We have a chance at the national post's next tender. They can't staff the evening sort, and they want parcel sorting mobile robots that take one parcel at a time from the induction tables and drop it into roll cages standing on either side of a lane. I expect about 800 robots a year. Parcels go up to 20 kg and 600 x 400 x 400 mm. The tables fix the carrying surface at 1000 mm above the floor. A parcel should be fully off in 1.5 s, to left or right, without the robot turning and without it rocking. Loaded speed is 2 m/s. Lanes are 700 mm wide, and it has to turn on the spot inside a 900 mm circle. Some halls are mezzanines, so keep it under 85 kg empty.

The floors are painted concrete with steps up to 3 mm, dips up to 6 mm, and printed position codes to steer by. Halls reach 40 °C. It must run 4.5 hours between charges. The docks are already there: 50.4 V, up to 24 A, through two sprung contacts one above the other, 26 mm apart, centred 94 mm above the floor. People walk through the lanes, so the tender asks for ISO 3691-4. One person must be able to push a dead robot away, and the post's own technicians should change a battery in ten minutes with hand tools.

Price decides these tenders. Aim for 4,500 euros a robot in parts and labour. We have our own machining, sheet metal, welding and assembly, with 3D printers for samples. Outside we can call on moulders, foundries, forges, extruders, spring and gear makers, rubber and plastics cutters, platers, painters and a circuit board assembler.

The designer's answer:

A 20 kg parcel at 1 m height on something that must pass a 700 mm lane is first a question of balance, then of grip. I take 75 kg as the empty mass to design to, so 95 kg loaded, or 932 N on the floor.

**Handing over a parcel a metre up**

A tilting tray is the simple way to unload. But wrapping with a friction of 0.5 only starts to slide at 27°, which lifts one edge of a 600 mm tray by about 270 mm and leaves the moment of release to the wrapping. A short cross belt moves the parcel whatever it is wrapped in, and it runs both ways. I choose the belt.

The 600 mm side of the parcel lies across the robot, along the belt's run. The head is therefore 600 wide, with roller centres 540 apart. The belt is 430 wide between side plates 440 apart, and sloped rails guide the parcel down onto it. With 0.3 friction on the bed and a start at 1.5 m/s², the belt needs 20 x (9.81 x 0.3 + 1.5) = 89 N, or 2.3 N·m at the roller. A bought 50 mm motor roller gives 2.5 N·m at 380 rpm, 1 m/s. It saves us a separate motor, a chain and the chain's guard. Clearing 600 mm takes 0.67 s of ramp and 0.27 s at speed.

A belt this short and wide will not track on a crown in both directions. One V-guide under its front edge runs in grooves in both rollers, with 1 mm of play a side. The bed is 2 mm stainless sheet on two extruded aluminium cross members. The side plates are 3 mm aluminium, bent to channels.

**Turning and driving**

With the driven axle at one end, say 180 mm behind the middle, the far head corner would sweep a circle of more than 1 m. With the axle in the middle it sweeps about 775 mm. So there are two driven wheels at the centre and a bought swivel caster near each corner. The code camera looks through an 80 mm hole at the turning centre.

That camera decides the drives. A motor with brake and encoder is 118 mm long, and with an inline gearbox it would reach the camera from each side. I put the motors 97 mm ahead of the axle and gear down in two spur stages, 27:67 and 18:62, together 8.55:1. The case-hardened gears run in grease. A 3000 rpm motor on a 140 mm wheel then gives 2.57 m/s.

Accelerating the loaded robot at 1.5 m/s² takes 143 N plus about 28 N of rolling drag, or 6.0 N·m a wheel. The motor gives 0.94 x 1.27 x 8.55 = 10.2 N·m rated. The tyre stands 35 mm outside a bearing pair 40 mm apart, so the outer 6004 carries about 1.9 times the tyre's load, 430 N at rest.

The cost aim settles the gear case. It is milled from aluminium plate and symmetric about the axle's level, so the same carrier and lid, turned over, serve the other side.

**Keeping the tyres on the floor**

With six supports on a rigid frame, the first dip would leave the tyres hanging. Each gear case therefore slides 8 mm up and down on two 12 mm rods in long ball bushes. The rods stand 6 mm from the tyre's middle plane, so the floor's push hardly tilts the bushes. Each of the four springs is pressed from 102 to 47 mm at 1.54 N/mm, which gives 85 N. With about 115 N of drive weight, the tyres carry 455 N.

A loaded stop at 1.5 m/s² then needs a friction of 143/455 = 0.31, or 0.35 in an 8 mm dip. The front casters, 168 mm ahead, hold 80 N·m against pitching; the tallest parcel takes 36. So the empty robot's centre of gravity must lie below 0.39 m: to be worked out, or the base must grow longer. Starting the front casters over a 3 mm step takes about 130 N, against 273 N of grip at 0.6.

Stronger springs would grip better, but every newton on the tyres leaves the casters, and the casters keep the robot upright. They hold 477 N at 162 mm from the centre line; I count on 75 N·m. A 20 kg parcel stopped at the belt's edge sensor, 232 mm out, asks 46 N·m by its weight. The tallest parcel adds 24 N·m at a gentle 1 m/s² stop, 70 in all.

This is why the floor plate is 15 mm steel, about 18 kg. An 8 mm plate would take some 8.5 kg off the casters and leave too little. The plate is laser-cut, with bent caster towers and sawn posts welded on. That needs no pattern, and its thickness takes the rods' M8 threads directly.

**What holds the head up**

A steel cabinet from base to head would be about 1.4 m² of 2 mm sheet, 22 kg, and would break the 85 kg limit. One aluminium column does it with about 6 kg, by estimate. The shaft is a 90 mm extrusion with four screw ports, between two gravity die-cast flares that spread the load to 190 mm below and 166 above. It stands on an 8 mm steel bridge over three posts, and the cables to the head rise inside it.

At 800 a year the covers, bumpers and rails are injection-moulded, with drafted walls mostly 2.5 to 3 mm thick. The base covers are pulled upward, so their wheel arches and charge opening run out at the lower edge and need no slides.

**Stopping for people**

A safety lidar looks forward from a window in the nose. From 2.5 m/s the robot needs 2.5²/(2 x 1.5) = 2.1 m to stop, and the field is 2.6 m. That leaves 0.5 m, or 0.2 s, for lidar, relays and drive to respond; their times are still to be added up, and the speed cut if they need more. There is no lidar behind, so it reverses only at 0.1 m/s, guarded by soft edges standing 7 mm proud of the shell. Both stop buttons and both edges lie in each of two separate channels. The belt is cut at once, while the wheels ramp down before their brakes set. Motor leads have slack for the suspension, and all cables stay inside.

**Building and repair**

Casters and board trays go onto the welded frame first. The drives are built aside and lowered over their rods; springs, caps, electronics, bumpers, bridge and column follow. The battery slides in from behind, then come the hatch and covers. The conveyor is built on one side plate, closed with the other, and bolted on before its guards, rails and covers.

To change the battery, the top panel slides up the column, the rear cover comes off with four screws and the hatch with two. To push a dead robot, two M6 screws under the top panel are turned in 12 turns. The first 8.5 mm is free, and the rest lifts the tyres 3.5 mm.

**Against the brief**

- Load and parcel size: met. 20 kg bends the bed to 200 x 340/4/267 = 64 MPa, a third of its yield, and 400 mm fits between the rails. A centred 600 mm parcel is exactly as wide as the head, with no margin.
- Carrying height: met, 1000 mm.
- Unloading to either side: met by calculation, about 0.9 s; the bed's friction is to be tested.
- No rocking: not shown in a normal stop: 70 against 75 N·m is too close for an estimate, and to be tested. Missed if a parcel is started back from the sensor at 1.5 m/s²: 46 + 36 = 82 N·m. Missed too if the emergency stop cuts the belt with 20 kg at the sensor: about 116 N·m lifts one side 1.3°, until the suspension's rebound stop catches it. A side push of about 45 N on the empty head starts the same lift. With people in the lanes I can't accept this: before release the casters must stand so far apart that no start or stop of the belt and no such push lifts a side, in a wider base that still keeps to the lane, the turning circle and 85 kg. The model doesn't have this change yet: its robot still stands on the narrower base, with the casters too close together. The push that would tip it right over is to be worked out and tested.
- Speed: met, 2.5 m/s on a full battery and 2 m/s down to about 48 x 2/2.57 = 37 V; the robot must dock before that.
- Lane and turning: met as drawn, 609 mm wide with the belt's take-up fully out, 570 long, 775 mm circle; the wider base's own width and sweep are still to be checked.
- Mass: 75 kg as drawn, which leaves 10 kg for the wider base; its weight is to be worked out.
- Steps and dips: met by calculation; grip on dusty paint to be tested.
- Floor codes: camera fitted; reading at speed to be tested.
- 4.5 hours: charged to 50.4 V, the pack averages about 43 V, and 43 V x 12 Ah = 516 Wh allows 115 W on average from a new pack; the robot's draw and the pack's ageing are to be calculated, then tested.
- Dock: met for voltage, current, height and spacing. The robot's contacts lie 24 mm inside its rear safety edge, so the reach of the dock's contacts is to be tested.
- 40 °C: to be tested. A stop relay restarted hot may not pick up; the robot then stays stopped, so a relay that picks up hot must be chosen. Static discharge into the data lines also needs a trial.
- ISO 3691-4: to be assessed. Slow reversing is the price of one lidar.
- Pushing by one person, and the ten-minute battery change: to be tested.
- 4,500 euros: not costed. The shared gear case, welded plate frame, bought casters and motor roller serve it.
- 800 a year: the processes suit it.

design.py (build123d, millimetres) builds the pieces and their assembly, and ends with product, the parts list, where each made piece names the folder of its shop programs. Its other words: bodies: what moves as one, the first standing still; joins: how the copies of a body hold; joints: a tree, each at 0 in the pose drawn; stops: copies that meet at the end of a range; couples: gears, screws, belts and cables; rolls: how it runs on the floor; springs: their two ends; order: each copy with the way it comes from, and how far; show: about six seconds of the product at work; along: threaded on before the wire is fixed; carries: the load of its use; yearly: how many are made in a year; spec: the ratings, loads, sizes and flows of such a product; drives: what moves each axis; tools: tool points with their payload; harnesses: wires and cables with their ends, holds and runs, cut to length. Part 1 of 4:

FILE: design.py
"""Parcel sorting robot: a differential-drive base, one flared column and a cross-belt head. Its front is toward -y."""

import math
from functools import cache

from build123d import *


# Base shell
BASE_W, BASE_L = 450, 556
END_R, CORNER_R = 398, 40
END_CENTRE = END_R - BASE_L / 2
WALL, DRAFT, SEAM = 3, 1.5, 0.5
CROWN_R, CROWN_Z, SHOULDER_R = 1000, 181.5, 8
SKIRT_Z, FRONT_BAND_Z, REAR_BAND_Z = 43, 96, 94
FRONT_BAND_Y, REAR_BAND_Y = (193, 207), (172, 200)  # foot and top of each slanted seam
NOSE_STEP, LEDGE_Z, RAMP_Y, RAMP_ANGLE, RAMP_R, NOSE_R = 22, 103, 243, 33, 40, 10
ARCH_R, ARCH_Z = 71, 73  # a wheel comes out through its arch
WINDOW_W, WINDOW_H, WINDOW_Y, WINDOW_DEPTH = 70, 45, 244, 13
NICHE_DEPTH, NICHE_HOLE = 29, 47  # behind the window, round the lidar's head
WINDOW_SCREWS, WINDOW_EAR_Z = [(x, -238) for x in (-44, 44)], 134
PORT_W, PORT_Z = 100, (46.5, 133)
HATCH_W = 140  # the band's opening, through which the battery slides
PANEL_R, PANEL_Z = 180, 165
FINGER_D, FINGER_DEPTH = 28, 12  # notch at the top panel's rear
WELL_OPENING = (252, 236, 40)
CLIP_X, CLIP_Y, CLIP_W, CLIP_T, CLIP_BARB = 55, WELL_OPENING[1] / 2 - 0.1, 6, 1.1, 1  # 1.1% strain as a clip goes in
CLIP_RELEASE = 30  # slope of the holding faces from the pull: about 20 N lifts the panel
COVER_SCREWS = [(s * x, y) for s in (-1, 1) for x, y in ((156, 30), (88, 132))]
BUMPER_SCREWS = [(s * x, y) for s in (-1, 1) for x, y in ((212, 127), (67, 256))]
BUMPER_FLANGE = 14
LIGHT_ANGLE, LIGHT_L, LIGHT_H, LIGHT_SLANT, LIGHT_SCREW_PITCH, LIGHT_DEPTH = 23, 92, 12, 8, 76, 14
EDGE_T = 12  # 7 proud of the shell in front and 8 behind; a stop from 0.1 m/s takes 5.3
EDGE_LEAD_ANGLE, EDGE_NOTCH = 13, (16, 24)  # where its lead rises through the floor plate
RIVET_D, RIVET_Z = 4, 88
BUTTON_Z, STOP_ANGLE, START_ANGLE, STOP_STROKE = 63, 23.5, 29.5, 4
RELEASE_Z = 82  # black latching brake release above the start button
STOP_HOLE, STOP_NOTCH, STOP_NOTCH_X, START_HOLE = 22.3, 3.2, 11.35, 12.2  # IEC 60947-5-1 panel hole with its key notch; 12 mm button

# Frame
FLOOR_Z, FLOOR_T, FLOOR_INSET = 15, 15, 5
DECK_Z = FLOOR_Z + FLOOR_T
BRIDGE_Z, BRIDGE_T, BRIDGE_R = 142, 8, 170
WELL_Z = BRIDGE_Z + BRIDGE_T
POST_W, POST_T, POST_SCREW = 50, 25, 16
POSTS = [Pos(0, -146), Pos(142, 82) * Rot(Z=90), Pos(-142, 82) * Rot(Z=90)]
RISER_HOLE, RISER_D = (45, 35), 64
CASTER_X, CASTER_Y, CASTER_H, CASTER_D, CASTER_TRAIL, CASTER_SKEW = 162, 180, 70, 50, 12, 40
CASTER_SPOTS = [(sx * CASTER_X, sy * CASTER_Y) for sx, sy in ((1, 1), (-1, -1), (1, -1), (-1, 1))]
CASTERS = [Pos(x, y) * Rot(Z=-math.copysign(CASTER_SKEW, x * y)) for x, y in CASTER_SPOTS]
CASTER_PLATE, CASTER_SCREWS = (62, 48, 9), [(x, y) for x in (-22, 22) for y in (-15, 15)]
CASTER_HOLE_D = 88
TOWER_SPAN, TOWER_W, TOWER_T = 104, 32, 5
TOWER_LAND, POST_LAND = 5.5, 12.5  # kept free for the fillet welds, of 4 and 8
TRAY_Z, TRAY_T = CASTER_H + TOWER_T, 2
BOARD_L, BOARD_W, PCB_T = 104, 74, 1.6
BOARD_CENTRE = (-38, -11)  # from the caster's axis
BOARD_HOLES = [(x, y) for x in (-47, 47) for y in (-32, 32)]
BOARD_RISE, HEAD_BOARD_RISE = 14, 8
BRACKET_T = 3
RADIO_SIZE, RADIO_SCREWS = (48, 18, 26), [(-30, 0), (30, 0)]
CAMERA_HOLE_D, CAMERA_Z, CAMERA_W, CAMERA_WEB_Y = 80, 122, 44, -42
CAMERA_SCREWS, CAMERA_FEET = [(x, y) for x in (-15, 15) for y in (-15, 15)], [(-14, -57), (14, -57)]
LIDAR_Y, LIDAR_Z, LIDAR_W, LIDAR_WEB_Y = -242, 73, 50, -240  # its head stands in the window and sees 64 degrees to each side
LIDAR_SCREWS, LIDAR_FEET = [(-20, 18), (20, 18)], [(-33, -254), (33, -254)]
SERVO_SIZE = (112, 64, 32)
SERVO_Y = POSTS[0].position.Y - POST_T / 2 - POST_LAND - SERVO_SIZE[1] / 2
SERVO_SCREWS = [(x, y) for x in (-61, 61) for y in (-24, 24)]
CONTACTORS, CONTACTOR_H, CONTACTOR_FEET, STUD_PITCH, STUD_L = [(68, -24), (-68, -24)], 48, [(0, -27), (0, 27)], 20, 13
BATTERY_Y, BATTERY_Z, BATTERY_SIZE, PAD_T = 141, 47, (136, 184, 90), 3
SHELF_W, SHELF_L, SHELF_T, SHELF_STOP, SHELF_SCREWS = 88, 166, 1.5, (70, 24), [(x, y) for x in (-58, 58) for y in (-70, 70)]
SHELF_RISE = BATTERY_Z - PAD_T - SHELF_T - DECK_Z
STRAP_Y, STRAP_W, STRAP_T, STRAP_SCREW_X, STRAP_PLAY = 98, 30, 2, 84, 0.5
STRAP_RISE = BATTERY_Z + BATTERY_SIZE[2] + STRAP_PLAY - DECK_Z
PORT_Y, PORT_PANEL_W, PORT_T, PORT_FEET = 267, 106, 4, [(-46, 241), (46, 241)]
CUSHION_W, CUSHION_H, CUSHION_SQUEEZE = 70, 25, 1  # it presses the battery against the shelf's stop with about 120 N
BLOCK_SIZE, BLOCK_Z, BLOCK_SCREWS = (84, 68, 12), 94, [(x, y) for x in (-35, 35) for y in (-28, 28)]
CONTACT_SIZE, CONTACT_PITCH, CONTACT_DEPTH, CONTACT_SCREW_X, CONTACT_STUD_X = (64, 14, 5), 26, 7, (-20, 4), 20
PILLAR_H, PILLAR_HOLE, RING_T = 8, 13, 1

# Drives. In a drive's frame Z runs outward from the gear case's joint and X to the rear.
WHEEL_D, TREAD_W, TREAD_T, TRACK = 140, 40, 8, 390
AXLE_Z, SPLIT_X = WHEEL_D / 2, 135
FAST_M, MOTOR_TEETH, LAY_GEAR_TEETH = 1, 27, 67
SLOW_M, LAY_TEETH, WHEEL_TEETH = 1.25, 18, 62
BACKLASH = 0.08
RATIO = LAY_GEAR_TEETH / MOTOR_TEETH * WHEEL_TEETH / LAY_TEETH
LAY_X = -SLOW_M * (LAY_TEETH + WHEEL_TEETH) / 2
MOTOR_X = LAY_X - FAST_M * (MOTOR_TEETH + LAY_GEAR_TEETH) / 2
LAY_PHASE = 180 / LAY_TEETH
MOTOR_PHASE = (180 + (180 - LAY_PHASE) * LAY_GEAR_TEETH) % 360 / MOTOR_TEETH
CASE_T, LID_T, LID_BOSS, ARM_T, ARM_W = 38, 12, 31, 14, 30
CASE_X, CASE_HALF, NOSE_HALF = (-83, 48), 48, 31
CASE_ROOMS = [(0, 84, 8), (LAY_X, 74, 19), (MOTOR_X, 32, 20), (0, 45, 19)]  # centre, diameter, depth
LID_ROOMS = [(0, 84, 9), (LAY_X, 29, 9)]
LID_SCREWS = [(x, y) for x in (-74, 38) for y in (-39, 39)]
LID_DOWELS, LID_JACKS = [(-30, -41), (-30, 41)], [(-58, -42), (25, 41)]
LID_PORTS = [(-56, -27), (-56, 27)]  # on either side the upper one takes the breather and the lower one the filler screw
WHEEL_BEARING, LAY_BEARING, IDLER_BEARING = (20, 27, 42, 12), (10, 15.1, 26, 8), (12, 18.4, 32, 10)  # 6004, 6000, 6201: bore, race, outside, width
OUTER_SEAT, INNER_SEAT = 19, -9
PRESS, SEAT_PRESS, JOURNAL_PRESS, BOND_GAP, SLIP = 0.02, 0.02, 0.01, 0.03, 0.03  # on the diameter; the seat next to the wheel N7, journals m5, bearings C3
SEAT_SLIDE, END_PLAY = 0.01, 0.2  # all other outer rings slide in H7 seats, and those in the lid stand off its shoulders
SEAL, MOTOR_SEAL = (25, 35, 6), (15, 26, 7)  # DIN 3760
PILOT_CORD, PILOT_GROOVE = 1.5, (54, 1.15)  # O-ring on the motor's pilot, squeezed 23% in a recess that it fills to 76%
WHEEL_GEAR_Z, WHEEL_GEAR_W, FAST_Z, FAST_W, LAY_SEAT_D = -8, 14, 8, 10, 12
MOTOR_W, MOTOR_PILOT, MOTOR_PCD, MOTOR_SHAFT_D = 60, 50, 70, 14  # 60 mm servo flange
MOTOR_L, BRAKE_L, ENCODER_L, MOTOR_NM, MOTOR_RPM = 68, 28, 22, 1.27, 3000
MOTOR_SCREWS = [(MOTOR_X + x * MOTOR_PCD / math.sqrt(8), y * MOTOR_PCD / math.sqrt(8)) for x in (-1, 1) for y in (-1, 1)]
RIM_Z = (TRACK - TREAD_W) / 2 - SPLIT_X
RIM_D, RIM_BORE = WHEEL_D - 2 * TREAD_T, 110
RIM_SIDE = [(RIM_D, 0), (RIM_D, 10), (RIM_D + 3, 10)]  # a raised band keys the tyre
RIM = RIM_SIDE + [(d, TREAD_W - z) for d, z in RIM_SIDE[::-1]]
FLANGE_Z, FLANGE_D, FLANGE_T, WEB_T, WHEEL_PILOT, WHEEL_PCD = 41, 64, 10, 10, 30, 50
WEB_Z = FLANGE_Z + FLANGE_T
PILOT_Z = WEB_Z + 6
WHEEL_SCREWS = [(WHEEL_PCD / 2 * math.cos(k * math.pi / 3), WHEEL_PCD / 2 * math.sin(k * math.pi / 3)) for k in range(6)]
WHEEL_KEY, LAY_KEY, MOTOR_KEY = (6, 14, 3.5, 2.8), (4, 8, 2.5, 1.8), (5, 10, 3, 2.3)  # DIN 6885: width, length, depth in shaft and in hub

# Suspension
TRAVEL = 8  # up over a bump, and down into a dip
ROD_D, ROD_Y, ROD_OFFSET = 12, 96, 16
ROD_X = SPLIT_X + CASE_T + ROD_OFFSET
RODS = [(sx * ROD_X, sy * ROD_Y) for sx in (1, -1) for sy in (-1, 1)]
ROD_STUDS = (FLOOR_T, 17)
BUSH_D, BUSH_L = 21, 57  # LM12LUU, with two rows of balls: each takes 2 N m of tilt at rest and 7 in a skid
BUSH_BLOCK, BUSH_SCREW_X = (46, 30, 31), 16.5
CAP_Z, CAP_T = 132, 6  # 6 above the gear case when the bump stops touch
LIFT_X, LIFT_Y, LIFT_THREAD, LIFT_HOLE = 162, -16, 26, 13  # an M6 screw through the cap draws each drive up, for pushing without power
LIFTS, LIFT_Z = [(s * LIFT_X, LIFT_Y) for s in (1, -1)], CAP_Z + CAP_T + TRAVEL + 0.5  # parked, its head is level with the bridge's top
SPRING_D, SPRING_WIRE, SPRING_COILS, SPRING_FREE = 28, 2.2, 9, 102
SPRING_Z = AXLE_Z + BUSH_BLOCK[1] / 2
BUFFER_D, BUFFER_BORE = 20, 12.4
REBOUND_L = 6
BUSH_Z = DECK_Z + REBOUND_L + TRAVEL
BUMP_L = CAP_Z - BUSH_Z - BUSH_L - TRAVEL

# Column
SHAFT_W, SHAFT_R, SHAFT_Z = 90, 32, (285, 813)
SHAFT_WALL, PORT_D, PORT_THREAD = 4, 15, 22
SHAFT_SCREWS = [(x, y) for x in (-26, 26) for y in (-26, 26)]
STRIP_W, STRIP_L, STRIP_T, STRIP_Z = 11, 178, 1.5, (427, 695)
FOOT_W, NECK_W, FLARE_R = 190, 166, 14
FLARE_WALL, FLARE_DECK, FLARE_BORE, SPIGOT_D, SPIGOT_H = 7, 10, 44, 58, 3
FOOT_FLANGE, FOOT_SCREWS = (238, 198, 11), [(x, y) for x in (-107, 107) for y in (-60, 0, 60)]
NECK_SCREWS = [(x, y) for x in (-53, 53) for y in (-53, 53)]  # on a 150 circle

# Head. In an end's frame X runs across, Y up from the head's underside and Z outward from the side plate.
HEAD_Z, HEAD_W, BELT_Z, TOP_Z = 910, 600, 1000, 1027
RAIL_H, RAIL_GAP, SIDE_T, END_DEPTH, HEAD_WALL = 30, 440, 3, 30, 2.5
RAIL_SLOPE, RAIL_CORNER, END_BLEND = 10, 13, 11  # the sloped inner faces lead a parcel of 420 down onto the belt
END_Y = RAIL_GAP / 2 + SIDE_T
RAIL_Y = TOP_Z - RAIL_H - HEAD_Z
RAIL_MID = (END_DEPTH - SIDE_T) / 2
CHIN = 33
DIP_Y, DIP_X = 58, (130, 187)
LENS_L, LENS_H = 244, 12
SCOOP_X, SCOOP_SIZE = 226, (18, 34, 7)
HEAD_STOP_Y, TRACK_HOLE_D, TRACK_HOLE_Z = 32, 16, 11.5
PLATE_Z, PLATE_SIZE = 914, (500, RAIL_GAP + 46, 5)
SIDE_L, FLANGE_L, FLANGE_OUT = 584, 508, 23
SIDE_FOOT_X, RAIL_SCREW_X = (-205, -70, 70, 205), (-165, -130, 130, 165)
RAIL_RIB_X, RAIL_RIB_T, RAIL_BOSS_D = (-251, -65, 0, 65, 251, *RAIL_SCREW_X), 1.1, 7  # the ribs stand on the side plate
ROLLER_D, ROLLER_X, ROLLER_L, BELT_T, BELT_W = 50, 270, 434, 2, 430
GUIDE_Y, GUIDE = 206, (6, 4, 4)  # one K6 V-guide under the belt's front edge: root, tip, height
GUIDE_PLAY, GUIDE_GAP = 1, 3  # on each side in the grooves, and beside the bed
ROLLER_Z = BELT_Z - BELT_T - ROLLER_D / 2
ROLLER_Y = ROLLER_Z - HEAD_Z
AXLE_D, AXLE_OUT, TUBE_WALL, IDLER_LIP, IDLER_END_L = 12, 22, 2, 18, 43
SHOULDER_D, SHOULDER_PLAY = 18, 0.1  # the motor roller's shoulders and the idler's spacers line up the grooves
TAKE_UP, STRETCH = 17, 9  # from its place at 300 N a side the idler goes in until the guide clears the rollers, and out by 1.5% of the belt
BELT_SCATTER = 3  # of the idler's place, for a belt 0.5% long or short
CLAMP_X, CLAMP_W, CLAMP_T, CLAMP_SCREWS = (-36, 20), 28, 8, [(-30, -8), (-30, 8)]  # from the axle
FORK_TIP, ROLLER_LEAD_Z = 10, 15
TENSIONER_W, TENSIONER_T = 30, 15
TENSION_Z = TENSIONER_T / 2
BED_T, BED_LIP, MEMBER_X, MEMBER_W, MEMBER_WALL, MEMBER_PORT, MEMBER_LAND = 2, 22, 190, 40, 2.5, 14, 6
BED_W, MEMBER_NOTCH = 2 * (GUIDE_Y - GUIDE_GAP) - GUIDE[0], (GUIDE[0] + 2 * GUIDE_GAP, 4)  # the guide runs beside the bed
BED_Z = BELT_Z - BELT_T - BED_T
MEMBER_Z = BED_Z - MEMBER_W / 2
BED_SCREW_Y, BED_SCREW_DROP = (-170, 0, 170), 10
GUARD_T, GUARD_TOP, GUARD_SCREWS = 1.5, 958, [(236, y) for y in (-170, 0, 170)]
SENSOR_X, SENSOR_SIZE, SENSOR_PITCH, SENSOR_LEAD_X, SENSOR_LEAD_D = 232, (31, 20, 11), 25.4, 192, 13
SENSOR_RISE = 7  # puts the beam 10 above the belt
LED_BOARD, LED_HOLES = (236, 16), [(-100, 0), (100, 0)]
LED_Y = DIP_Y + LENS_H / 2
LIGHT_BOARD = (86, 16)
HEAD_BOARD, HEAD_BOARD_Y, HEAD_BOARD_HOLES = (200, 38), 36, [(x, y) for x in (-84, 84) for y in (-12, 14)]
WIRE_SLOT_X, WIRE_SLOT_Y, WIRE_SLOT = 150, 29, (34, 15, 7)

# Boards and tie mounts
FUSE_AT, FUSE_PEG_D = (8, -20), 2.4
HEADER_PEGS, HEADER_PEG_D = [(s * 95.1, 1 + y) for s, half in ((1, 3.85), (-1, 2.35)) for y in (-half, half)], 3
MOUNT_W, MOUNT_H = 19, 4.5

PITCH = {3: 0.5, 4: 0.7, 5: 0.8, 6: 1, 8: 1.25}
CLEAR = {3: 3.4, 4: 4.5, 5: 5.5, 6: 6.6, 8: 9}
CORE = {3: 2.5, 4: 3.3, 5: 4.2, 6: 5, 8: 6.8}
NUTS = {5: (8, 4.7), 8: (13, 6.8)}  # across flats, height
CLINCH = {3: (4.2, 6.3, 1.5), 4: (5.4, 7.9, 2), 5: (6.4, 8.7, 2)}  # hole, body, height
UP, DOWN = (Align.CENTER, Align.CENTER, Align.MIN), (Align.CENTER, Align.CENTER, Align.MAX)
CUT, KEEP = Mode.SUBTRACT, Mode.INTERSECT


# Shared features

def disc(d, x=0, y=0):
    with BuildSketch() as s:
        with Locations((x, y)):
            Circle(d / 2)
    return s.sketch


def pad(w, h, r=0, x=0, y=0):
    with BuildSketch() as s:
        with Locations((x, y)):
            RectangleRounded(w, h, r) if r else Rectangle(w, h)
    return s.sketch


def slot(d, x0, x1):
    with BuildSketch() as s:
        with Locations(((x0 + x1) / 2, 0)):
            SlotCenterToCenter(x1 - x0, d)
    return s.sketch


def outline(points):
    """A polygon of corners (x, y) or (x, y, radius)."""
    turn = sum(a[0] * b[1] - b[0] * a[1] for a, b in zip(points, points[1:] + points[:1]))
    with BuildSketch() as s:
        Polygon(*[p[:2] for p in (points if turn > 0 else points[::-1])], align=None)
        for x, y, r in (p for p in points if len(p) == 3):
            fillet(s.vertices().sort_by_distance((x, y, 0))[0], r)
    return s.sketch


def both_sides(points):
    """The right half of an outline, completed by its mirror image."""
    return points + [(-p[0], *p[1:]) for p in points[::-1]]


def prism(sketch, start, end, lean=0, plane=Plane.XY):
    """The sketch, true to size at start and extruded to end; its sides lean in by so many degrees."""
    base = plane.offset(start)
    way = base.z_dir * math.copysign(1, end - start)
    with BuildPart() as p:
        extrude(base * sketch, amount=abs(end - start), dir=way)
        if lean:
            draft([f for f in p.faces() if abs(f.normal_at().dot(way)) < 0.5], Plane(base.origin, z_dir=way), lean)
    return p.part


def turned(points):
    """A body of revolution about Z from corners (diameter, z)."""
    with BuildPart() as p:
        revolve(Plane.XZ * outline([(q[0] / 2, *q[1:]) for q in points]), Axis.Z)
    return p.part


def sleeve(bore, d, length, edge=0):
    with BuildPart() as p:
        Cylinder(d / 2, length, align=UP)
        Cylinder(bore / 2, length, align=UP, mode=CUT)
        if edge:
            chamfer(p.edges().filter_by(GeomType.CIRCLE), edge)
    return p.part


def folded(path, t, width, plane):
    """Sheet bent along a path of corners, with an inside radius of one thickness; the metal lies left of the path."""
    ways = [(Vector(b) - Vector(a)).normalized() for a, b in zip(path, path[1:])]
    near, far = [], []
    for point, a, b in zip(path, ways[:1] + ways, ways + ways[-1:]):
        shift = Vector(-a.Y - b.Y, a.X + b.X) * (t / (1 + a.dot(b)))
        turn = a.cross(b).Z
        radii = ((), ()) if abs(turn) < 1e-9 else ((2 * t,), (t,)) if turn > 0 else ((t,), (2 * t,))
        near.append((*point, *radii[0]))
        far.append((point[0] + shift.X, point[1] + shift.Y, *radii[1]))
    return prism(outline(near + far[::-1]), -width / 2, width / 2, plane=plane)


def drilled(d, depth):
    """A blind hole down from z = 0, with the drill's point."""
    return turned([(0, 0), (d, 0), (d, -depth), (0, -depth - 0.3 * d)])


def tapped(d, depth):
    """A blind thread down from z = 0, drilled three pitches deeper."""
    floor = depth + 3 * PITCH[d]
    return turned([(0, 0), (d, 0), (d, -depth), (CORE[d], -depth), (CORE[d], -floor), (0, -floor - 0.3 * CORE[d])])


def countersunk(d, depth):
    """The seat of an ISO 10642 screw."""
    top = 2.25 * d
    return turned([(0, 0), (top, 0), (CLEAR[d], (CLEAR[d] - top) / 2), (CLEAR[d], -depth), (0, -depth)])


def through(d, depth):
    return prism(disc(d), 0, -depth)


def cut_at(tool, places, plane=Plane.XY):
    """Takes the tool out of the piece being built, at each place on the plane."""
    add([plane.location * (p if isinstance(p, Location) else Pos(*p)) * tool for p in places], mode=CUT)


def level(z):
    return Plane.XY.offset(z)


def facing(point, way):
    return Plane(point, z_dir=way).location


def seat(point, way, row):
    return Plane(point, x_dir=row, z_dir=way).location


ABOVE, BELOW, AHEAD, BEHIND, LEFT, RIGHT = (0, 0, 1), (0, 0, -1), (0, -1, 0), (0, 1, 0), (1, 0, 0), (-1, 0, 0)
FLIP, ABOUT = Rot(X=180), Rot(Z=180)
DRIVES = [Plane((s * SPLIT_X, 0, AXLE_Z), x_dir=(0, 1, 0), z_dir=(s, 0, 0)).location for s in (1, -1)]
FRONT = Plane((0, -END_Y, HEAD_Z), x_dir=(1, 0, 0), z_dir=(0, -1, 0)).location
REAR = ABOUT * FRONT
ENDS = [FRONT, REAR]


def on_bumper(angle, z):
    """A place on the front bumper's face, so many degrees round its arc: X level, Z outward."""
    return Pos(0, END_CENTRE) * Rot(Z=angle) * Pos(0, band_inset(z) - END_R, z) * Rot(X=90 + DRAFT)


def keyed_hole():
    """A stop button's hole, with the notch that takes the twist of its release."""
    with BuildSketch() as s:
        add([disc(STOP_HOLE), disc(STOP_NOTCH, STOP_NOTCH_X)])
    return s.sketch


def band_inset(z):
    return (FRONT_BAND_Z - z) * math.tan(math.radians(DRAFT))


# Base shell

def plan(inset):
    """The base seen from above: straight sides between two arcs."""
    with BuildSketch() as s:
        Rectangle(BASE_W - 2 * inset, 2 * END_R)
        for y in (-END_CENTRE, END_CENTRE):
            add(disc(2 * (END_R - inset), 0, y), mode=KEEP)
        fillet(s.vertices(), CORNER_R - inset)
    return s.sketch


@cache
def hull(inset):
    """The crowned body of both covers, with its stepped nose and the well for the top panel."""
    slope = math.radians(RAMP_ANGLE)
    foot, ledge = -RAMP_Y + inset * math.tan(slope / 2), LEDGE_Z - inset
    with BuildSketch() as brow:
        add(disc(2 * (END_R - NOSE_STEP - inset), 0, END_CENTRE))
        add(pad(BASE_W + 40, BASE_L / 2, y=-BASE_L / 2), mode=KEEP)
    with BuildPart() as nose:
        add(prism(brow.sketch, FRONT_BAND_Z, CROWN_Z + 1, DRAFT))
        with Locations((0, 0, CROWN_Z - CROWN_R + 0.1)):
            Sphere(CROWN_R - inset, rotation=(0, 90, 0), mode=KEEP)
        fillet(nose.faces().filter_by(GeomType.SPHERE)[0].edges().sort_by(Axis.Y)[0], NOSE_R - inset)
    with BuildPart() as step:
        ramp = [(-BASE_L, ledge), (foot, ledge, RAMP_R + inset), (foot + (CROWN_Z - ledge) / math.tan(slope), CROWN_Z), (-BASE_L, CROWN_Z)]
        add(prism(outline(ramp), -BASE_W, BASE_W, plane=Plane.YZ))
        add(nose.part, mode=CUT)
    with BuildPart() as p:
        add(prism(plan(inset), DECK_Z, CROWN_Z + 1, DRAFT))
        with Locations((0, 0, CROWN_Z - CROWN_R)):
            Sphere(CROWN_R - inset, rotation=(0, 90, 0), mode=KEEP)
        fillet(p.faces().filter_by(GeomType.SPHERE)[0].edges(), SHOULDER_R - inset)
        add(step.part, mode=CUT)
        add(prism(disc(2 * (PANEL_R + SEAM + inset)), WELL_Z + WALL - inset, CROWN_Z + 1, -DRAFT), mode=CUT)
    return p.part


def band(side, grow=0):
    """The room of the black band at the front (-1) or the rear (1)."""
    (foot, top), z = (FRONT_BAND_Y, FRONT_BAND_Z) if side < 0 else (REAR_BAND_Y, REAR_BAND_Z)
    points = [(-1, 0), (BASE_L, 0), (BASE_L, z + grow), (top - grow, z + grow), (foot - grow, SKIRT_Z + grow), (-1, SKIRT_Z + grow)]
    return prism(outline([(side * y, h) for y, h in points]), -BASE_W, BASE_W, plane=Plane.YZ)


def arch():
    with BuildSketch() as s:
        add(disc(2 * ARCH_R, 0, ARCH_Z))
        add(pad(2 * ARCH_R, ARCH_Z, y=ARCH_Z / 2))
    return prism(s.sketch, -BASE_W, BASE_W, plane=Plane.YZ)


def cover_openings(side):
    """The band, the wheel arch, the charge port or the lidar's way through the ledge, and the openings in the well."""
    well = [pad(*WELL_OPENING), *[disc(CLEAR[4], x, side * y) for x, y in COVER_SCREWS]]
    if side > 0:
        port = prism(pad(PORT_W, 30, y=BASE_L / 2), PORT_Z[1], REAR_BAND_Z - 5, -0.7)
    else:
        port = prism(disc(NICHE_HOLE, 0, LIDAR_Y), LEDGE_Z + 1, LEDGE_Z - WALL - 1, -1)
        well += [disc(LIFT_HOLE, *spot) for spot in LIFTS]
    return [band(side, SEAM), arch(), port, *[prism(hole, BRIDGE_Z, CROWN_Z + 1) for hole in well]]


def window_notch():
    return prism(pad(WINDOW_W, 20, y=-WINDOW_Y - 10), LEDGE_Z, CROWN_Z, -0.5)


def window_bosses():
    with BuildPart() as p:
        for x, y in WINDOW_SCREWS:
            add(prism(disc(6, x, y), WINDOW_EAR_Z, PANEL_Z, -1))
        add(hull(WALL / 2), mode=KEEP)
        cut_at(FLIP * prism(disc(2.4), 0, -14, 0.5), WINDOW_SCREWS, level(WINDOW_EAR_Z))
    return p.part


def nose_tongue():
    """It hangs from the ledge behind the front bumper and takes the rivet"""
    return prism(pad(14, 2, y=WALL + 1.5 - BASE_L / 2), RIVET_Z - 7, LEDGE_Z - WALL + 1, -0.5)


RIVET_AT = on_bumper(0, RIVET_Z)


def cover_half(side):
    with BuildPart() as p:
        add(hull(0))
        add(hull(WALL), mode=CUT)
        split(bisect_by=Plane((0, side * SEAM, 0), z_dir=(0, side, 0)))
        for opening in cover_openings(side):
            add(opening, mode=CUT)
    return p.part


def make_front_cover():
    with BuildPart() as p:
        add(cover_half(-1))
        add(window_notch(), mode=CUT)
        add(window_bosses())
        add(nose_tongue())
        cut_at(through(RIVET_D, 3 * WALL), [RIVET_AT])
    return p.part


def make_rear_cover():
    with BuildPart() as p:
        add(cover_half(1))
    return p.part


def tub(inset, bottom=DECK_Z, top=LEDGE_Z):
    """The body of the black band, which widens upward."""
    return prism(plan(inset + band_inset(top)), top, bottom, DRAFT)


def bumper(side):
    screws = [(x, side * y) for x, y in BUMPER_SCREWS]
    with BuildSketch() as opening:
        add(plan(BUMPER_FLANGE))
        with Locations(screws):
            Circle(8, mode=CUT)
        with Locations(CASTERS):
            Circle(CASTER_HOLE_D / 2 + 2)
            RectangleRounded(TOWER_SPAN + 2 * TOWER_LAND, TOWER_W + 2 * TOWER_LAND, TOWER_LAND)
        if side > 0:
            add(pad(PORT_PANEL_W + 2, 30, y=PORT_Y - 15 + 0.2))
    with BuildPart() as p:
        add(tub(0))
        add(tub(WALL, DECK_Z + WALL), mode=CUT)
        add(prism(opening.sketch, DECK_Z, DECK_Z + WALL), mode=CUT)
        add(band(side), mode=KEEP)
        add(arch(), mode=CUT)
        cut_at(through(CLEAR[4], WALL), screws, level(DECK_Z + WALL))
    return p.part


def bumper_holes(side):
    """Drilled after moulding: the rivet in front and the three buttons at the rear."""
    if side < 0:
        return [(RIVET_AT, RIVET_D + 1)]
    return [(BASE_STOP * Pos(STOP_NOTCH_X, 0), STOP_NOTCH), (BASE_STOP, STOP_HOLE), (START_AT, START_HOLE), (RELEASE_AT, START_HOLE)]


BASE_STOP, START_AT, RELEASE_AT = (ABOUT * on_bumper(-angle, z) for angle, z in ((STOP_ANGLE, BUTTON_Z), (START_ANGLE, BUTTON_Z), (START_ANGLE, RELEASE_Z)))
LIGHTS = [on_bumper(s * LIGHT_ANGLE, FRONT_BAND_Z - LIGHT_H / 2) * Rot(X=-DRAFT) for s in (1, -1)]


def light_end(play=0):
    """The slanted end of a base light, from its foot to well above the bumper."""
    return [(LIGHT_L / 2 + play, -LIGHT_H / 2), (LIGHT_L / 2 + 2 * LIGHT_SLANT + play, 1.5 * LIGHT_H)]


def bumper_notches(side):
    if side < 0:
        return [place * prism(outline(both_sides(light_end(0.2))), -10, 5) for place in LIGHTS]
    return [prism(pad(HATCH_W, 30, y=BASE_L / 2), PORT_Z[0], PORT_Z[1], -0.7)]


def moulded_bumper(side):
    with BuildPart() as p:
        add(bumper(side))
        add(bumper_notches(side), mode=CUT)
    return p.part


def drilled_bumper(side):
    with BuildPart() as p:
        add(moulded_bumper(side))
        for place, d in bumper_holes(side):
            add(place * prism(disc(d), 1, -WALL - 2), mode=CUT)
    return p.part


def make_front_bumper():
    return drilled_bumper(-1)


def make_rear_bumper():
    return drilled_bumper(1)


def lens_shell(outer, inner, low, high):
    """A slice of the bumper's cone in a light's frame, between two depths and two heights."""
    radius = lambda depth, y: END_R - band_inset(FRONT_BAND_Z - LIGHT_H / 2 + y) - depth
    ring = turned([(2 * radius(d, y), y) for d, y in ((outer, low), (outer, high), (inner, high), (inner, low))])
    return Pos(0, 0, -radius(0, 0)) * Rot(X=-90) * ring


def make_base_lens():
    half, posts = LIGHT_H / 2, [(s * LIGHT_SCREW_PITCH / 2, 0) for s in (-1, 1)]
    with BuildPart() as p:
        add(lens_shell(0.2, WALL, -half + 0.1, half))
        add(lens_shell(WALL, WALL + 1.5, -half - 6, -half + 2.2))  # lip, bonded behind the bumper
        add(prism(outline(both_sides([(LIGHT_L / 2, -20), *light_end()])), -20, 20), mode=KEEP)
        for x, y in posts:
            add(prism(disc(5, x, y), -LIGHT_DEPTH, -4, -1))
        cut_at(through(1.7, 6), posts, level(6 - LIGHT_DEPTH))
    return p.part


def window_outline(inset=0):
    return pad(WINDOW_W - 0.4 - 2 * inset, WINDOW_H - 0.4 - 2 * inset, 3 - inset / 2, y=WINDOW_H / 2)


def niche(inset):
    """The room in which the lidar's head stands, open to the front."""
    return prism(window_outline(inset - 0.2), WINDOW_DEPTH, inset - NICHE_DEPTH, 1)


def niche_gap():
    """The lidar's way through the niche's floor."""
    r, back = NICHE_HOLE / 2, -LIDAR_Y - WINDOW_Y - NICHE_HOLE / 2
    return prism(outline(both_sides([(r, back, r - 1), (r + 1, WINDOW_DEPTH + 1)])), 0, -2 * WALL, plane=Plane.XZ)


def moulded_window_surround():
    """Z runs forward from the back of the window's notch, Y up from the ledge."""
    back, ear_y = -11, WINDOW_EAR_Z - LEDGE_Z
    with BuildPart() as p:
        add([prism(window_outline(), 0, depth, 1) for depth in (WINDOW_DEPTH, -NICHE_DEPTH)])
        add(prism(pad(WINDOW_W + 34, 20, 2, y=ear_y - 10), 0, 2))
        add([niche(WALL), niche_gap()], mode=CUT)
        for x, y in WINDOW_SCREWS:
            add(prism(pad(11, 2.6, x=x, y=ear_y - 1.3), 0, back, 0.5))
    return p.part


EAR_HOLES = [facing((x, WINDOW_EAR_Z - LEDGE_Z, -y - WINDOW_Y), BEHIND) for x, y in WINDOW_SCREWS]


def make_window_surround():
    with BuildPart() as p:
        add(moulded_window_surround())
        cut_at(through(3.1, WALL), EAR_HOLES)
    return p.part


def clip_ways():
    """The drafted ways through the top panel's rim in which the mould's slides reach the clips"""
    mouths = [pad(CLIP_W + 2, 20, x=x, y=PANEL_Z - WELL_Z - 2 * WALL - 10) for x in (-CLIP_X, CLIP_X)]
    return [turn * prism(mouth, CLIP_Y - 0.5, PANEL_R + 40, -0.7, Plane.XZ) for turn in (Rot(), ABOUT) for mouth in mouths]


def finger_notch():
    return prism(disc(FINGER_D, 0, PANEL_R + FINGER_D / 2 - FINGER_DEPTH), 0, PANEL_Z - WELL_Z, -3)


def make_top_panel():
    """Z = 0 is the well's floor, on which the rim stands."""
    top, catch = PANEL_Z - WELL_Z - WALL, CLIP_Y
    tip, crest = catch + CLIP_BARB + 0.1, -WALL - CLIP_BARB / math.tan(math.radians(CLIP_RELEASE))
    clip = [(catch, top - 1), (catch, 0.1 - WALL), (tip, crest), (tip, crest - 0.5),
            (catch - 0.3, crest - 2.7), (catch - CLIP_T + 0.1, crest - 2.7), (catch - CLIP_T - 0.3, top - 1)]
    with BuildPart() as p:
        add(turned([(0, top), (2 * PANEL_R - 0.4, top), (2 * PANEL_R, 0), (2 * PANEL_R - 5, 0), (2 * PANEL_R - 5.6, top - WALL, 1), (0, top - WALL)]))
        add(prism(pad(FOOT_W + 2, FOOT_W + 2, FLARE_R + 1), 0, top), mode=CUT)
        add([*clip_ways(), finger_notch()], mode=CUT)
        for turn in (Rot(), ABOUT):
            add(turn * prism(pad(1.6, 12, y=CLIP_Y - 6.05), 0.2 - WALL, top - 1, -0.6))  # centring rib
            for x in (-CLIP_X, CLIP_X):
                add(turn * prism(outline(clip), x - CLIP_W / 2, x + CLIP_W / 2, plane=Plane.YZ))
    return p.part


def make_hub_cap():
    """Z = 0 lies on the wheel's rim; the skirt centres it, and a cup in the middle is screwed to the shaft."""
    foot = PILOT_Z - RIM_Z - TREAD_W
    cup = [(14.6, 4.2, 1), (13.4, foot), (CLEAR[4], foot), (CLEAR[4], foot + WALL), (8.6, foot + WALL), (9.6, 7, 1)]
    with BuildPart() as p:
        add(turned([(60, 7, 60), (RIM_D + 7.8, 3.5, 2), (RIM_D + 8, 0), (RIM_BORE - 0.8, 0), (RIM_BORE - 1.6, -6),
                    (RIM_BORE - 4.6, -6), (RIM_BORE - 5, 2, 1), (60, 4.2, 57), *cup]))
    return p.part


# Column

def shaft_section():
    with BuildSketch() as s:
        RectangleRounded(SHAFT_W, SHAFT_W, SHAFT_R)
        RectangleRounded(SHAFT_W - 2 * SHAFT_WALL, SHAFT_W - 2 * SHAFT_WALL, SHAFT_R - SHAFT_WALL, mode=CUT)
        with PolarLocations(math.hypot(*SHAFT_SCREWS[0]) + PORT_D / 2, 4, 45):
            Rectangle(8, 5)
        with Locations(SHAFT_SCREWS):
            Circle(PORT_D / 2)
            Circle(CORE[8] / 2, mode=CUT)
    return s.sketch


def strip_outline(play=0):
    with BuildSketch() as s:
        SlotOverall(STRIP_L + play, STRIP_W + play, rotation=90)
    return s.sketch


def make_column_shaft():
    length = SHAFT_Z[1] - SHAFT_Z[0]
    with BuildPart() as p:
        extrude(shaft_section(), length)
        for z in (PORT_THREAD, length):
            cut_at(through(8, PORT_THREAD), SHAFT_SCREWS, level(z))
        for face in (SHAFT_W / 2 - STRIP_T, -SHAFT_W / 2):
            cut_at(prism(strip_outline(0.3), 0, STRIP_T), [(0, z - SHAFT_Z[0]) for z in STRIP_Z], Plane.XZ.offset(face))
    return p.part


def make_column_strip():
    with BuildPart() as p:
        extrude(strip_outline(), STRIP_T)
    return p.part


@cache
def trumpet(wide, z0, z1, wall=0):
    """A flare from a square of that width at z0 to the shaft's section at z1; with a wall, the room inside it."""
    with BuildPart() as p:
        for k in range(9):
            s = 1 - k / 8
            spread, rate = 0.1 * s + 0.9 * s ** 2.6, (0.1 + 2.34 * s ** 1.6) * (wide - SHAFT_W) / 2 / (z1 - z0)
            width = SHAFT_W + (wide - SHAFT_W) * spread - 2 * wall * math.hypot(1, rate)
            with BuildSketch(level(z1 + (z0 - z1) * s)):
                RectangleRounded(width, width, SHAFT_R + (FLARE_R - SHAFT_R) * s ** 1.5 - wall)
        loft()
    return p.part


def flare_body(wide, plinth, height, stock=0):
    """A flare's outside; the casting has stock on both end faces."""
    with BuildPart() as p:
        add(trumpet(wide, plinth, height))
        add(prism(pad(wide, wide, FLARE_R), plinth, -stock, -2))
        if stock:
            add(prism(pad(SHAFT_W, SHAFT_W, SHAFT_R), height, height + stock, 3))
        add(prism(disc(SPIGOT_D + 2 * stock), height, height + SPIGOT_H + stock, 3 * bool(stock)))
    return p.part


def flare_room(wide, plinth, height, bosses=()):
    inner = trumpet(wide, plinth, height, FLARE_WALL)
    mouth = inner.faces().sort_by(Axis.Z)[0].bounding_box().size.X
    with BuildPart() as p:
        add(inner)
        split(bisect_by=level(height - FLARE_DECK), keep=Keep.BOTTOM)
        add(prism(pad(mouth, mouth, FLARE_R - FLARE_WALL), plinth, -4, -2))
        add(prism(disc(FLARE_BORE), height - FLARE_DECK, height + 8, 3))
        for x, y in bosses:
            add(prism(disc(16, x, y), -1.5, height, -2), mode=CUT)
    return p.part


LOWER_FLARE = (FOOT_W, PANEL_Z - WELL_Z, SHAFT_Z[0] - WELL_Z)  # width, plinth, height
UPPER_FLARE = (NECK_W, 6, PLATE_Z - SHAFT_Z[1])


def foot_flange(stock=0):
    return prism(pad(*FOOT_FLANGE[:2], 20), FOOT_FLANGE[2], -stock, -2)


def make_lower_flare():
    with BuildPart() as p:
        add(flare_body(*LOWER_FLARE))
        add(foot_flange())
        add(flare_room(*LOWER_FLARE), mode=CUT)
        cut_at(through(CLEAR[8], FLARE_DECK), SHAFT_SCREWS, level(LOWER_FLARE[2]))
        cut_at(countersunk(8, FOOT_FLANGE[2]), FOOT_SCREWS, level(FOOT_FLANGE[2]))
    return p.part


def make_upper_flare():
    with BuildPart() as p:
        add(flare_body(*UPPER_FLARE))
        add(flare_room(*UPPER_FLARE, NECK_SCREWS), mode=CUT)
        cut_at(through(CLEAR[8], FLARE_DECK), SHAFT_SCREWS, level(UPPER_FLARE[2]))
        cut_at(FLIP * tapped(8, 15), NECK_SCREWS)
    return p.part


# Head shell

def end_body(inset):
    lean = inset * math.tan(math.pi / 8)
    half = [(HEAD_W / 2 - CHIN - lean, inset, 20 - inset), (HEAD_W / 2 - inset, CHIN + lean, 20 - inset), (HEAD_W / 2 - inset, RAIL_Y + 30, 20 - inset)]
    w, h, depth = SCOOP_SIZE
    with BuildPart() as p:
        add(prism(outline(both_sides(half)), 0, END_DEPTH - inset, DRAFT))
        fillet(p.edges().group_by(Axis.Z)[-1], END_BLEND - inset)
        for x in (-SCOOP_X, SCOOP_X):
            floor = pad(w - 6 + 1.3 * inset, h - 6 + 1.3 * inset, 3 + 0.6 * inset, x, ROLLER_Y)
            add(prism(floor, END_DEPTH - depth - inset, END_DEPTH, -23), mode=CUT)
    return p.part


def rail_room():
    """All that lies above the seam between a head cover and its rail."""
    seam = [(DIP_X[0], DIP_Y), (DIP_X[1], RAIL_Y - SEAM, 20), (HEAD_W, RAIL_Y - SEAM), (HEAD_W, 3 * RAIL_Y)]
    return prism(outline(both_sides(seam)), -1, END_DEPTH + 1)


def head_cover():
    with BuildPart() as p:
        add(end_body(0))
        add(end_body(HEAD_WALL), mode=CUT)
        add(rail_room(), mode=CUT)
        for x in (-SCOOP_X, SCOOP_X):
            add(prism(disc(9, x, ROLLER_Y), 0, END_DEPTH - SCOOP_SIZE[2] - 1, -0.6))
            add(prism(disc(5, x, ROLLER_Y), 0, END_DEPTH, 0.6), mode=CUT)
    return p.part


def moulded_head_front():
    with BuildPart() as p:
        add(head_cover())
        with Locations((0, HEAD_STOP_Y, END_DEPTH)):
            add(turned([(42.3, -1), (48.3, -1), (46.5, 5), (43.5, 5)]))  # collar round the stop button
        for x in (-22, 22):  # posts that lead a blow on the button into the side plate
            add([prism(pad(w, h, x=x, y=HEAD_STOP_Y - 11), 0.1, END_DEPTH - 1, -0.5) for w, h in ((1.3, 8), (12, 1.3))])
        cut_at(prism(keyed_hole(), 0, -HEAD_WALL), [(0, HEAD_STOP_Y)], level(END_DEPTH))
    return p.part


def make_head_front_cover():
    with BuildPart() as p:
        add(moulded_head_front())
        cut_at(through(TRACK_HOLE_D, 5), [facing((-HEAD_W / 2, ROLLER_Y, TRACK_HOLE_Z), (-1, 0, 0))])
    return p.part


def make_head_rear_cover():
    with BuildPart() as p:
        add(head_cover())
    return p.part


def rail_body(inset):
    with BuildPart() as p:
        add(prism(pad(HEAD_W - 2 * inset, END_DEPTH + SIDE_T - 2 * inset), DIP_Y - RAIL_Y - 1, RAIL_H - inset))
        draft(p.faces().sort_by(Axis.Y)[-1], Plane.XY, RAIL_SLOPE)
        draft([p.faces().sort_by(Axis.Y)[0], *p.faces().filter_by(Axis.X)], Plane.XY, 1)
        fillet([e for e in p.edges() if abs(e.tangent_at().Z) > 0.9], RAIL_CORNER - inset)
        fillet(p.edges().group_by(Axis.Z)[-1], 7 - inset)
    return p.part


def rail_notch():
    """All below the rail's foot but the apron, which dips round the light on the outer side."""
    low = DIP_Y - RAIL_Y + SEAM
    apron = [(LENS_L / 2 + 0.2, low + LENS_H - 0.3), (LENS_L / 2 + 0.4, low), (DIP_X[0], low), (DIP_X[1], 0, 20), (DIP_X[1] + 20, 0), (DIP_X[1] + 20, 5)]
    with BuildPart() as p:
        Box(2 * HEAD_W, 100, 60, align=DOWN)
        add(prism(outline(both_sides(apron)), 0, 60, plane=Plane.XZ), mode=CUT)
    return p.part


def rail_ribs():
    """They tie the bosses to both walls, so that a push on the rail only pulls on the screws"""
    with BuildPart() as p:
        add([prism(pad(RAIL_RIB_T, 2 * END_DEPTH, x=x), 0, RAIL_H, -0.5) for x in RAIL_RIB_X])
        add(rail_body(HEAD_WALL / 2), mode=KEEP)
    return p.part

def make_top_rail():
    """Z = 0 is the top of the side plate; the outer side is toward -y."""
    with BuildPart() as p:
        add(rail_body(0))
        add(rail_body(HEAD_WALL), mode=CUT)
        add(rail_notch(), mode=CUT)
        add(sensor_notches(), mode=CUT)
        add(rail_ribs())
        for x in RAIL_SCREW_X:
            add(prism(disc(RAIL_BOSS_D, x), 0, RAIL_H - 1, -0.5))
            add(prism(disc(2.8, x), 0, RAIL_H - HEAD_WALL, 0.5), mode=CUT)
    return p.part


def sensor_notches():
    """Where the parcel sensors look across the belt"""
    return [Pos(x, 0) * prism(outline(both_sides([(8, -1), (7.5, SENSOR_RISE + SENSOR_SIZE[2], 2)])), 0, -30, plane=Plane.XZ) for x in (-SENSOR_X, SENSOR_X)]


def make_edge_guard():
    """Z = 0 is the head plate's underside. Its slots let it follow the idler, 5 off the belt."""
    tip, knee = HEAD_W / 2 - 0.5, HEAD_W / 2 - CHIN + 2
    with BuildPart() as p:
        add(folded([(GUARD_SCREWS[0][0] - STRETCH - 8, -GUARD_T), (knee, -GUARD_T), (tip, tip - knee - GUARD_T), (tip, GUARD_TOP - PLATE_Z)], GUARD_T, RAIL_GAP - 1, Plane.XZ))
        cut_at(prism(slot(CLEAR[4], -STRETCH, BELT_SCATTER), 0, -GUARD_T), GUARD_SCREWS)
    return p.part


def guide_groove(z):
    """A roller's groove for the belt's guide, as corners (diameter, z)"""
    root, tip, height = GUIDE[0] + 2 * GUIDE_PLAY, GUIDE[1] + 2 * GUIDE_PLAY, GUIDE[2] + GUIDE_PLAY
    return [(ROLLER_D, z - root / 2), (ROLLER_D - 2 * height, z - tip / 2), (ROLLER_D - 2 * height, z + tip / 2), (ROLLER_D, z + root / 2)]


def endless_belt():
    root, tip, height = GUIDE
    with BuildPart() as p:
        with BuildSketch(Plane.XZ):
            SlotCenterToCenter(2 * ROLLER_X, ROLLER_D + 2 * BELT_T)
            SlotCenterToCenter(2 * ROLLER_X, ROLLER_D, mode=CUT)
        extrude(amount=BELT_W / 2, both=True)
        vee = outline(shifted(both_sides([(tip / 2, -height), (root / 2, 0), (root / 2, BELT_T / 2)]), -GUIDE_Y, ROLLER_D / 2))
        add(prism(vee, -ROLLER_X, ROLLER_X, plane=Plane.YZ))
        for s in (-1, 1):
            revolve(Plane.YZ.offset(s * ROLLER_X) * vee, Axis((s * ROLLER_X, 0, 0), (0, s, 0)), 180)
    return p.part


def make_tyre():
    with BuildPart() as p:
        add(turned([(WHEEL_D, 0, 3), (WHEEL_D, TREAD_W, 3), *RIM[::-1]]))
    return p.part


def safety_edge():
    """It is bonded to the floor plate's edge, under the bumper."""
    with BuildPart() as p:
        add(prism(plan(FLOOR_INSET - EDGE_T), FLOOR_Z, DECK_Z))
        fillet(p.edges().filter_by(Plane.XY), 6)
        add(prism(plan(FLOOR_INSET), FLOOR_Z, DECK_Z), mode=CUT)
        split(bisect_by=Plane.XZ.offset(FRONT_BAND_Y[0] + 3))
    return p.part


def stop_knob():
    with BuildPart() as p:
        add(turned([(0, 2), (15.8, 2), (15.8, 11), (38, 11), (38, 18, 3), (20, 21, 20), (0, 21)]))
    return p.part


# Frame

def shifted(points, x=0, y=0):
    return [(px + x, py + y) for px, py in points]


BRACKET_SCREWS = [*CAMERA_FEET, *LIDAR_FEET, *shifted(SERVO_SCREWS, y=SERVO_Y)]
CONTACTOR_SCREWS = [p for spot in CONTACTORS for p in shifted(CONTACTOR_FEET, *spot)]
FLOOR_THREADS = {
    4: [*BUMPER_SCREWS, *[(x, -y) for x, y in BUMPER_SCREWS], *BRACKET_SCREWS, *CONTACTOR_SCREWS, *PORT_FEET, *shifted(SHELF_SCREWS, y=BATTERY_Y)],
    5: [(-STRAP_SCREW_X, STRAP_Y), (STRAP_SCREW_X, STRAP_Y)],
    8: RODS,
}
POST_SCREWS = [post * Pos(x, 0) for post in POSTS for x in (-POST_SCREW, POST_SCREW)]
EDGE_LEADS = [turn * Pos(0, END_CENTRE) * Rot(Z=-EDGE_LEAD_ANGLE) * Pos(0, FLOOR_INSET - END_R) for turn in (Rot(), ABOUT)]
WELL_SCREWS = [(x, side * y) for side in (-1, 1) for x, y in COVER_SCREWS]


def make_floor_plate():
    inner, outer = SPLIT_X - LID_BOSS - 4, SPLIT_X + CASE_T + 4
    front, rear, slot = CASE_X[0] - 10, CASE_X[1] + 4, WHEEL_D / 2 - 2
    bay = [(inner, front, 6), (outer, front, 6), (outer, -slot, 5), (BASE_W, -slot), (BASE_W, slot), (outer - 6, slot, 6), (outer - 6, rear, 5), (inner, rear, 6)]
    with BuildPart() as p:
        with BuildSketch():
            add(plan(FLOOR_INSET))
            add([outline([(s * q[0], *q[1:]) for q in bay]) for s in (-1, 1)], mode=CUT)
            Circle(CAMERA_HOLE_D / 2, mode=CUT)
            with Locations(CASTER_SPOTS):
                Circle(CASTER_HOLE_D / 2, mode=CUT)
            with Locations(EDGE_LEADS):
                RectangleRounded(EDGE_NOTCH[0], 2 * EDGE_NOTCH[1], 7, mode=CUT)
        extrude(amount=FLOOR_T)
        for d, points in FLOOR_THREADS.items():
            cut_at(through(d, FLOOR_T), points, level(FLOOR_T))
    return p.part


def make_caster_tower():
    half, top = TOWER_SPAN / 2 - TOWER_T, CASTER_H - DECK_Z
    with BuildPart() as p:
        add(folded([(-half, 0), (-half, top), (half, top), (half, 0)], TOWER_T, TOWER_W, Plane.XZ))
        add(prism(pad(*CASTER_PLATE), top, top + TOWER_T))
        cut_at(through(CLEAR[6], TOWER_T), CASTER_SCREWS, level(top + TOWER_T))
        cut_at(through(4, TOWER_T), RADIO_SCREWS, level(top + TOWER_T))
    return p.part


def make_frame_post():
    height = BRIDGE_Z - DECK_Z
    with BuildPart() as p:
        extrude(pad(POST_W, POST_T, 1), height)
        cut_at(tapped(8, 15), [(-POST_SCREW, 0), (POST_SCREW, 0)], level(height))
        cut_at(turned([(0, 0), (6, 0), (6, -11.5), (5.8, -11.5), (5.8, -12), (0, -13.7)]), [(0, 0)], level(height))
    return p.part


def make_column_bridge():
    top = level(BRIDGE_T)
    with BuildPart() as p:
        with BuildSketch():
            Circle(BRIDGE_R)
            with Locations(POSTS[1:]):
                RectangleRounded(POST_W + 14, POST_T + 9, 8)
            with GridLocations(2 * CLIP_X, WELL_OPENING[1] - 2, 2, 2):
                RectangleRounded(CLIP_W + 8, 10, 3, mode=CUT)
            add(disc(RISER_D, *RISER_HOLE), mode=CUT)
            add([Pos(*spot) * turn * slot(LIFT_HOLE, 0, 20) for spot, turn in zip(LIFTS, (Rot(), ABOUT))], mode=CUT)
        extrude(amount=BRIDGE_T)
        cut_at(countersunk(8, BRIDGE_T), POST_SCREWS, top)
        cut_at(through(6.05, BRIDGE_T), POSTS[1:], top)
        cut_at(through(8, BRIDGE_T), FOOT_SCREWS, top)
        cut_at(through(4, BRIDGE_T), WELL_SCREWS, top)
    return p.part


TRAYS = [Pos(CASTER_X, CASTER_Y, TRAY_Z), ABOUT * Pos(CASTER_X, CASTER_Y, TRAY_Z)]
BOARDS = [tray * Pos(*BOARD_CENTRE, BOARD_RISE) for tray in TRAYS]


def make_board_tray():
    with BuildPart() as p:
        with BuildSketch():
            add(pad(BOARD_L + 2, BOARD_W + 2, 6, *BOARD_CENTRE))
            RectangleRounded(78, TOWER_W, 8, rotation=-CASTER_SKEW)
        extrude(amount=TRAY_T)
        cut_at(through(CLEAR[6], TRAY_T), [Rot(Z=-CASTER_SKEW) * Pos(*q) for q in CASTER_SCREWS], level(TRAY_T))
        cut_at(through(CLINCH[3][0], TRAY_T), shifted(BOARD_HOLES, *BOARD_CENTRE), level(TRAY_T))
    return p.part


def make_camera_bracket():
    top = CAMERA_Z - DECK_Z
    with BuildPart() as p:
        add(folded([(CAMERA_FEET[0][1] - 7, 0), (CAMERA_WEB_Y, 0), (CAMERA_WEB_Y, top), (CAMERA_W / 2, top)], BRACKET_T, CAMERA_W, Plane.YZ))
        cut_at(through(CLEAR[4], BRACKET_T), CAMERA_FEET, level(BRACKET_T))
        cut_at(through(CLEAR[3], BRACKET_T), CAMERA_SCREWS, level(top + BRACKET_T))
    return p.part


def make_lidar_bracket():
    top, (x, y) = LIDAR_Z - DECK_Z - BRACKET_T, LIDAR_FEET[1]
    with BuildPart() as p:
        add(folded([(y, 0), (LIDAR_WEB_Y, 0), (LIDAR_WEB_Y, top), (LIDAR_Y + LIDAR_W / 2, top)], BRACKET_T, LIDAR_W + 2, Plane.YZ))
        extrude(pad(2 * x + 14, 12, 3, y=y), BRACKET_T)
        cut_at(through(CLEAR[4], BRACKET_T), LIDAR_FEET, level(BRACKET_T))
        cut_at(through(CLEAR[3], BRACKET_T), shifted(LIDAR_SCREWS, y=LIDAR_Y), level(top + BRACKET_T))
    return p.part


def make_battery_strap():
    """It stays on the frame; the battery slides through it."""
    half, top, toe = BATTERY_SIZE[0] / 2 + STRAP_PLAY, STRAP_RISE, STRAP_SCREW_X + 9
    with BuildPart() as p:
        add(folded([(-toe, 0), (-half, 0), (-half, top), (half, top), (half, 0), (toe, 0)], STRAP_T, STRAP_W, Plane.XZ))
        cut_at(through(CLEAR[5], STRAP_T), [(-STRAP_SCREW_X, 0), (STRAP_SCREW_X, 0)], level(STRAP_T))
    return p.part


def make_battery_pad():
    with BuildPart() as p:
        extrude(pad(SHELF_W - 2 * SHELF_T, SHELF_L, 6), PAD_T)
    return p.part


def make_battery_shelf():
    """It carries the battery above the rear safety edge, and stops it in front."""
    half, toe, front = SHELF_W / 2, SHELF_SCREWS[-1][0] + 7, -BATTERY_SIZE[1] / 2 - SHELF_T
    with BuildPart() as p:
        add(folded([(-toe, 0), (-half, 0), (-half, SHELF_RISE), (half, SHELF_RISE), (half, 0), (toe, 0)], SHELF_T, SHELF_L, Plane.XZ))
        add(folded([(front, SHELF_RISE + SHELF_STOP[1]), (front, SHELF_RISE), (0, SHELF_RISE)], SHELF_T, SHELF_STOP[0], Plane.YZ))
        cut_at(through(CLEAR[4], SHELF_T), SHELF_SCREWS, level(SHELF_T))
    return p.part


CUSHION_L = PORT_Y - PORT_T - BATTERY_Y - BATTERY_SIZE[1] / 2 + CUSHION_SQUEEZE
CUSHION_SECTION = [(3 - CUSHION_L, 0), (-PORT_T, 0), (0, PORT_T), (0, CUSHION_H), (-CUSHION_L, CUSHION_H), (-CUSHION_L, 12)]


def make_battery_cushion():
    """It lies in the corner of the rear panel."""
    with BuildPart() as p:
        extrude(Plane.YZ * outline(CUSHION_SECTION), CUSHION_W / 2, both=True)
    return p.part


PORT = Plane((0, PORT_Y - PORT_T - BLOCK_SIZE[2], BLOCK_Z), x_dir=(-1, 0, 0), z_dir=(0, 1, 0)).location
CONTACTS = [(0, CONTACT_PITCH / 2), (0, -CONTACT_PITCH / 2)]
CONTACT_SCREWS = [(x, y) for _, y in CONTACTS for x in CONTACT_SCREW_X]
CONTACT_STUDS, RING_Z = shifted(CONTACTS, CONTACT_STUD_X), BLOCK_SIZE[2] - CONTACT_DEPTH - PILLAR_H
CONTACT_THREADS = [(x, 0) for x in (*CONTACT_SCREW_X, CONTACT_STUD_X)]


def make_rear_panel():
    """The battery's hatch: it carries the charge port, and its wings close the band's opening."""
    low, high = PORT_Z[0] - 2 - DECK_Z, REAR_BAND_Z + 2 - DECK_Z
    face = Plane(Pos(0, 0, -DECK_Z) * PORT).offset(BLOCK_SIZE[2] + PORT_T)
    with BuildPart() as p:
        add(folded([(PORT_FEET[0][1] - 7, 0), (PORT_Y, 0), (PORT_Y, PORT_Z[1] + 2 - DECK_Z)], PORT_T, PORT_PANEL_W, Plane.YZ))
        add(prism(pad(HATCH_W - 3, high - low, 2, y=(low + high) / 2), PORT_T - PORT_Y, -PORT_Y, plane=Plane.XZ))
        cut_at(prism(pad(CONTACT_SIZE[0] + 4, CONTACT_SIZE[1] + 4, 5), 0, -PORT_T), CONTACTS, face)
        cut_at(through(4, PORT_T), BLOCK_SCREWS, face)
        cut_at(through(CLEAR[4], PORT_T), PORT_FEET, level(PORT_T))
    return p.part


def contact_pocket():
    return pad(CONTACT_SIZE[0] + 0.6, CONTACT_SIZE[1] + 0.6, 4.3)


def make_charge_block():
    w, h, t = BLOCK_SIZE
    with BuildPart() as p:
        extrude(pad(w, h, 4), t)
        cut_at(prism(contact_pocket(), 0, -CONTACT_DEPTH), CONTACTS, level(t))
        cut_at(through(CLEAR[5], t), CONTACT_SCREWS, level(t))
        cut_at(through(PILLAR_HOLE, t), CONTACT_STUDS, level(t))  # each contact nut bears on the copper itself
        cut_at(through(CLEAR[4], t), BLOCK_SCREWS, level(t))
    return p.part


def make_charge_contact():
    w, h, t = CONTACT_SIZE
    with BuildPart() as p:
        extrude(pad(w, h, 4), t)
        cut_at(through(5, t), CONTACT_THREADS, level(t))
    return p.part
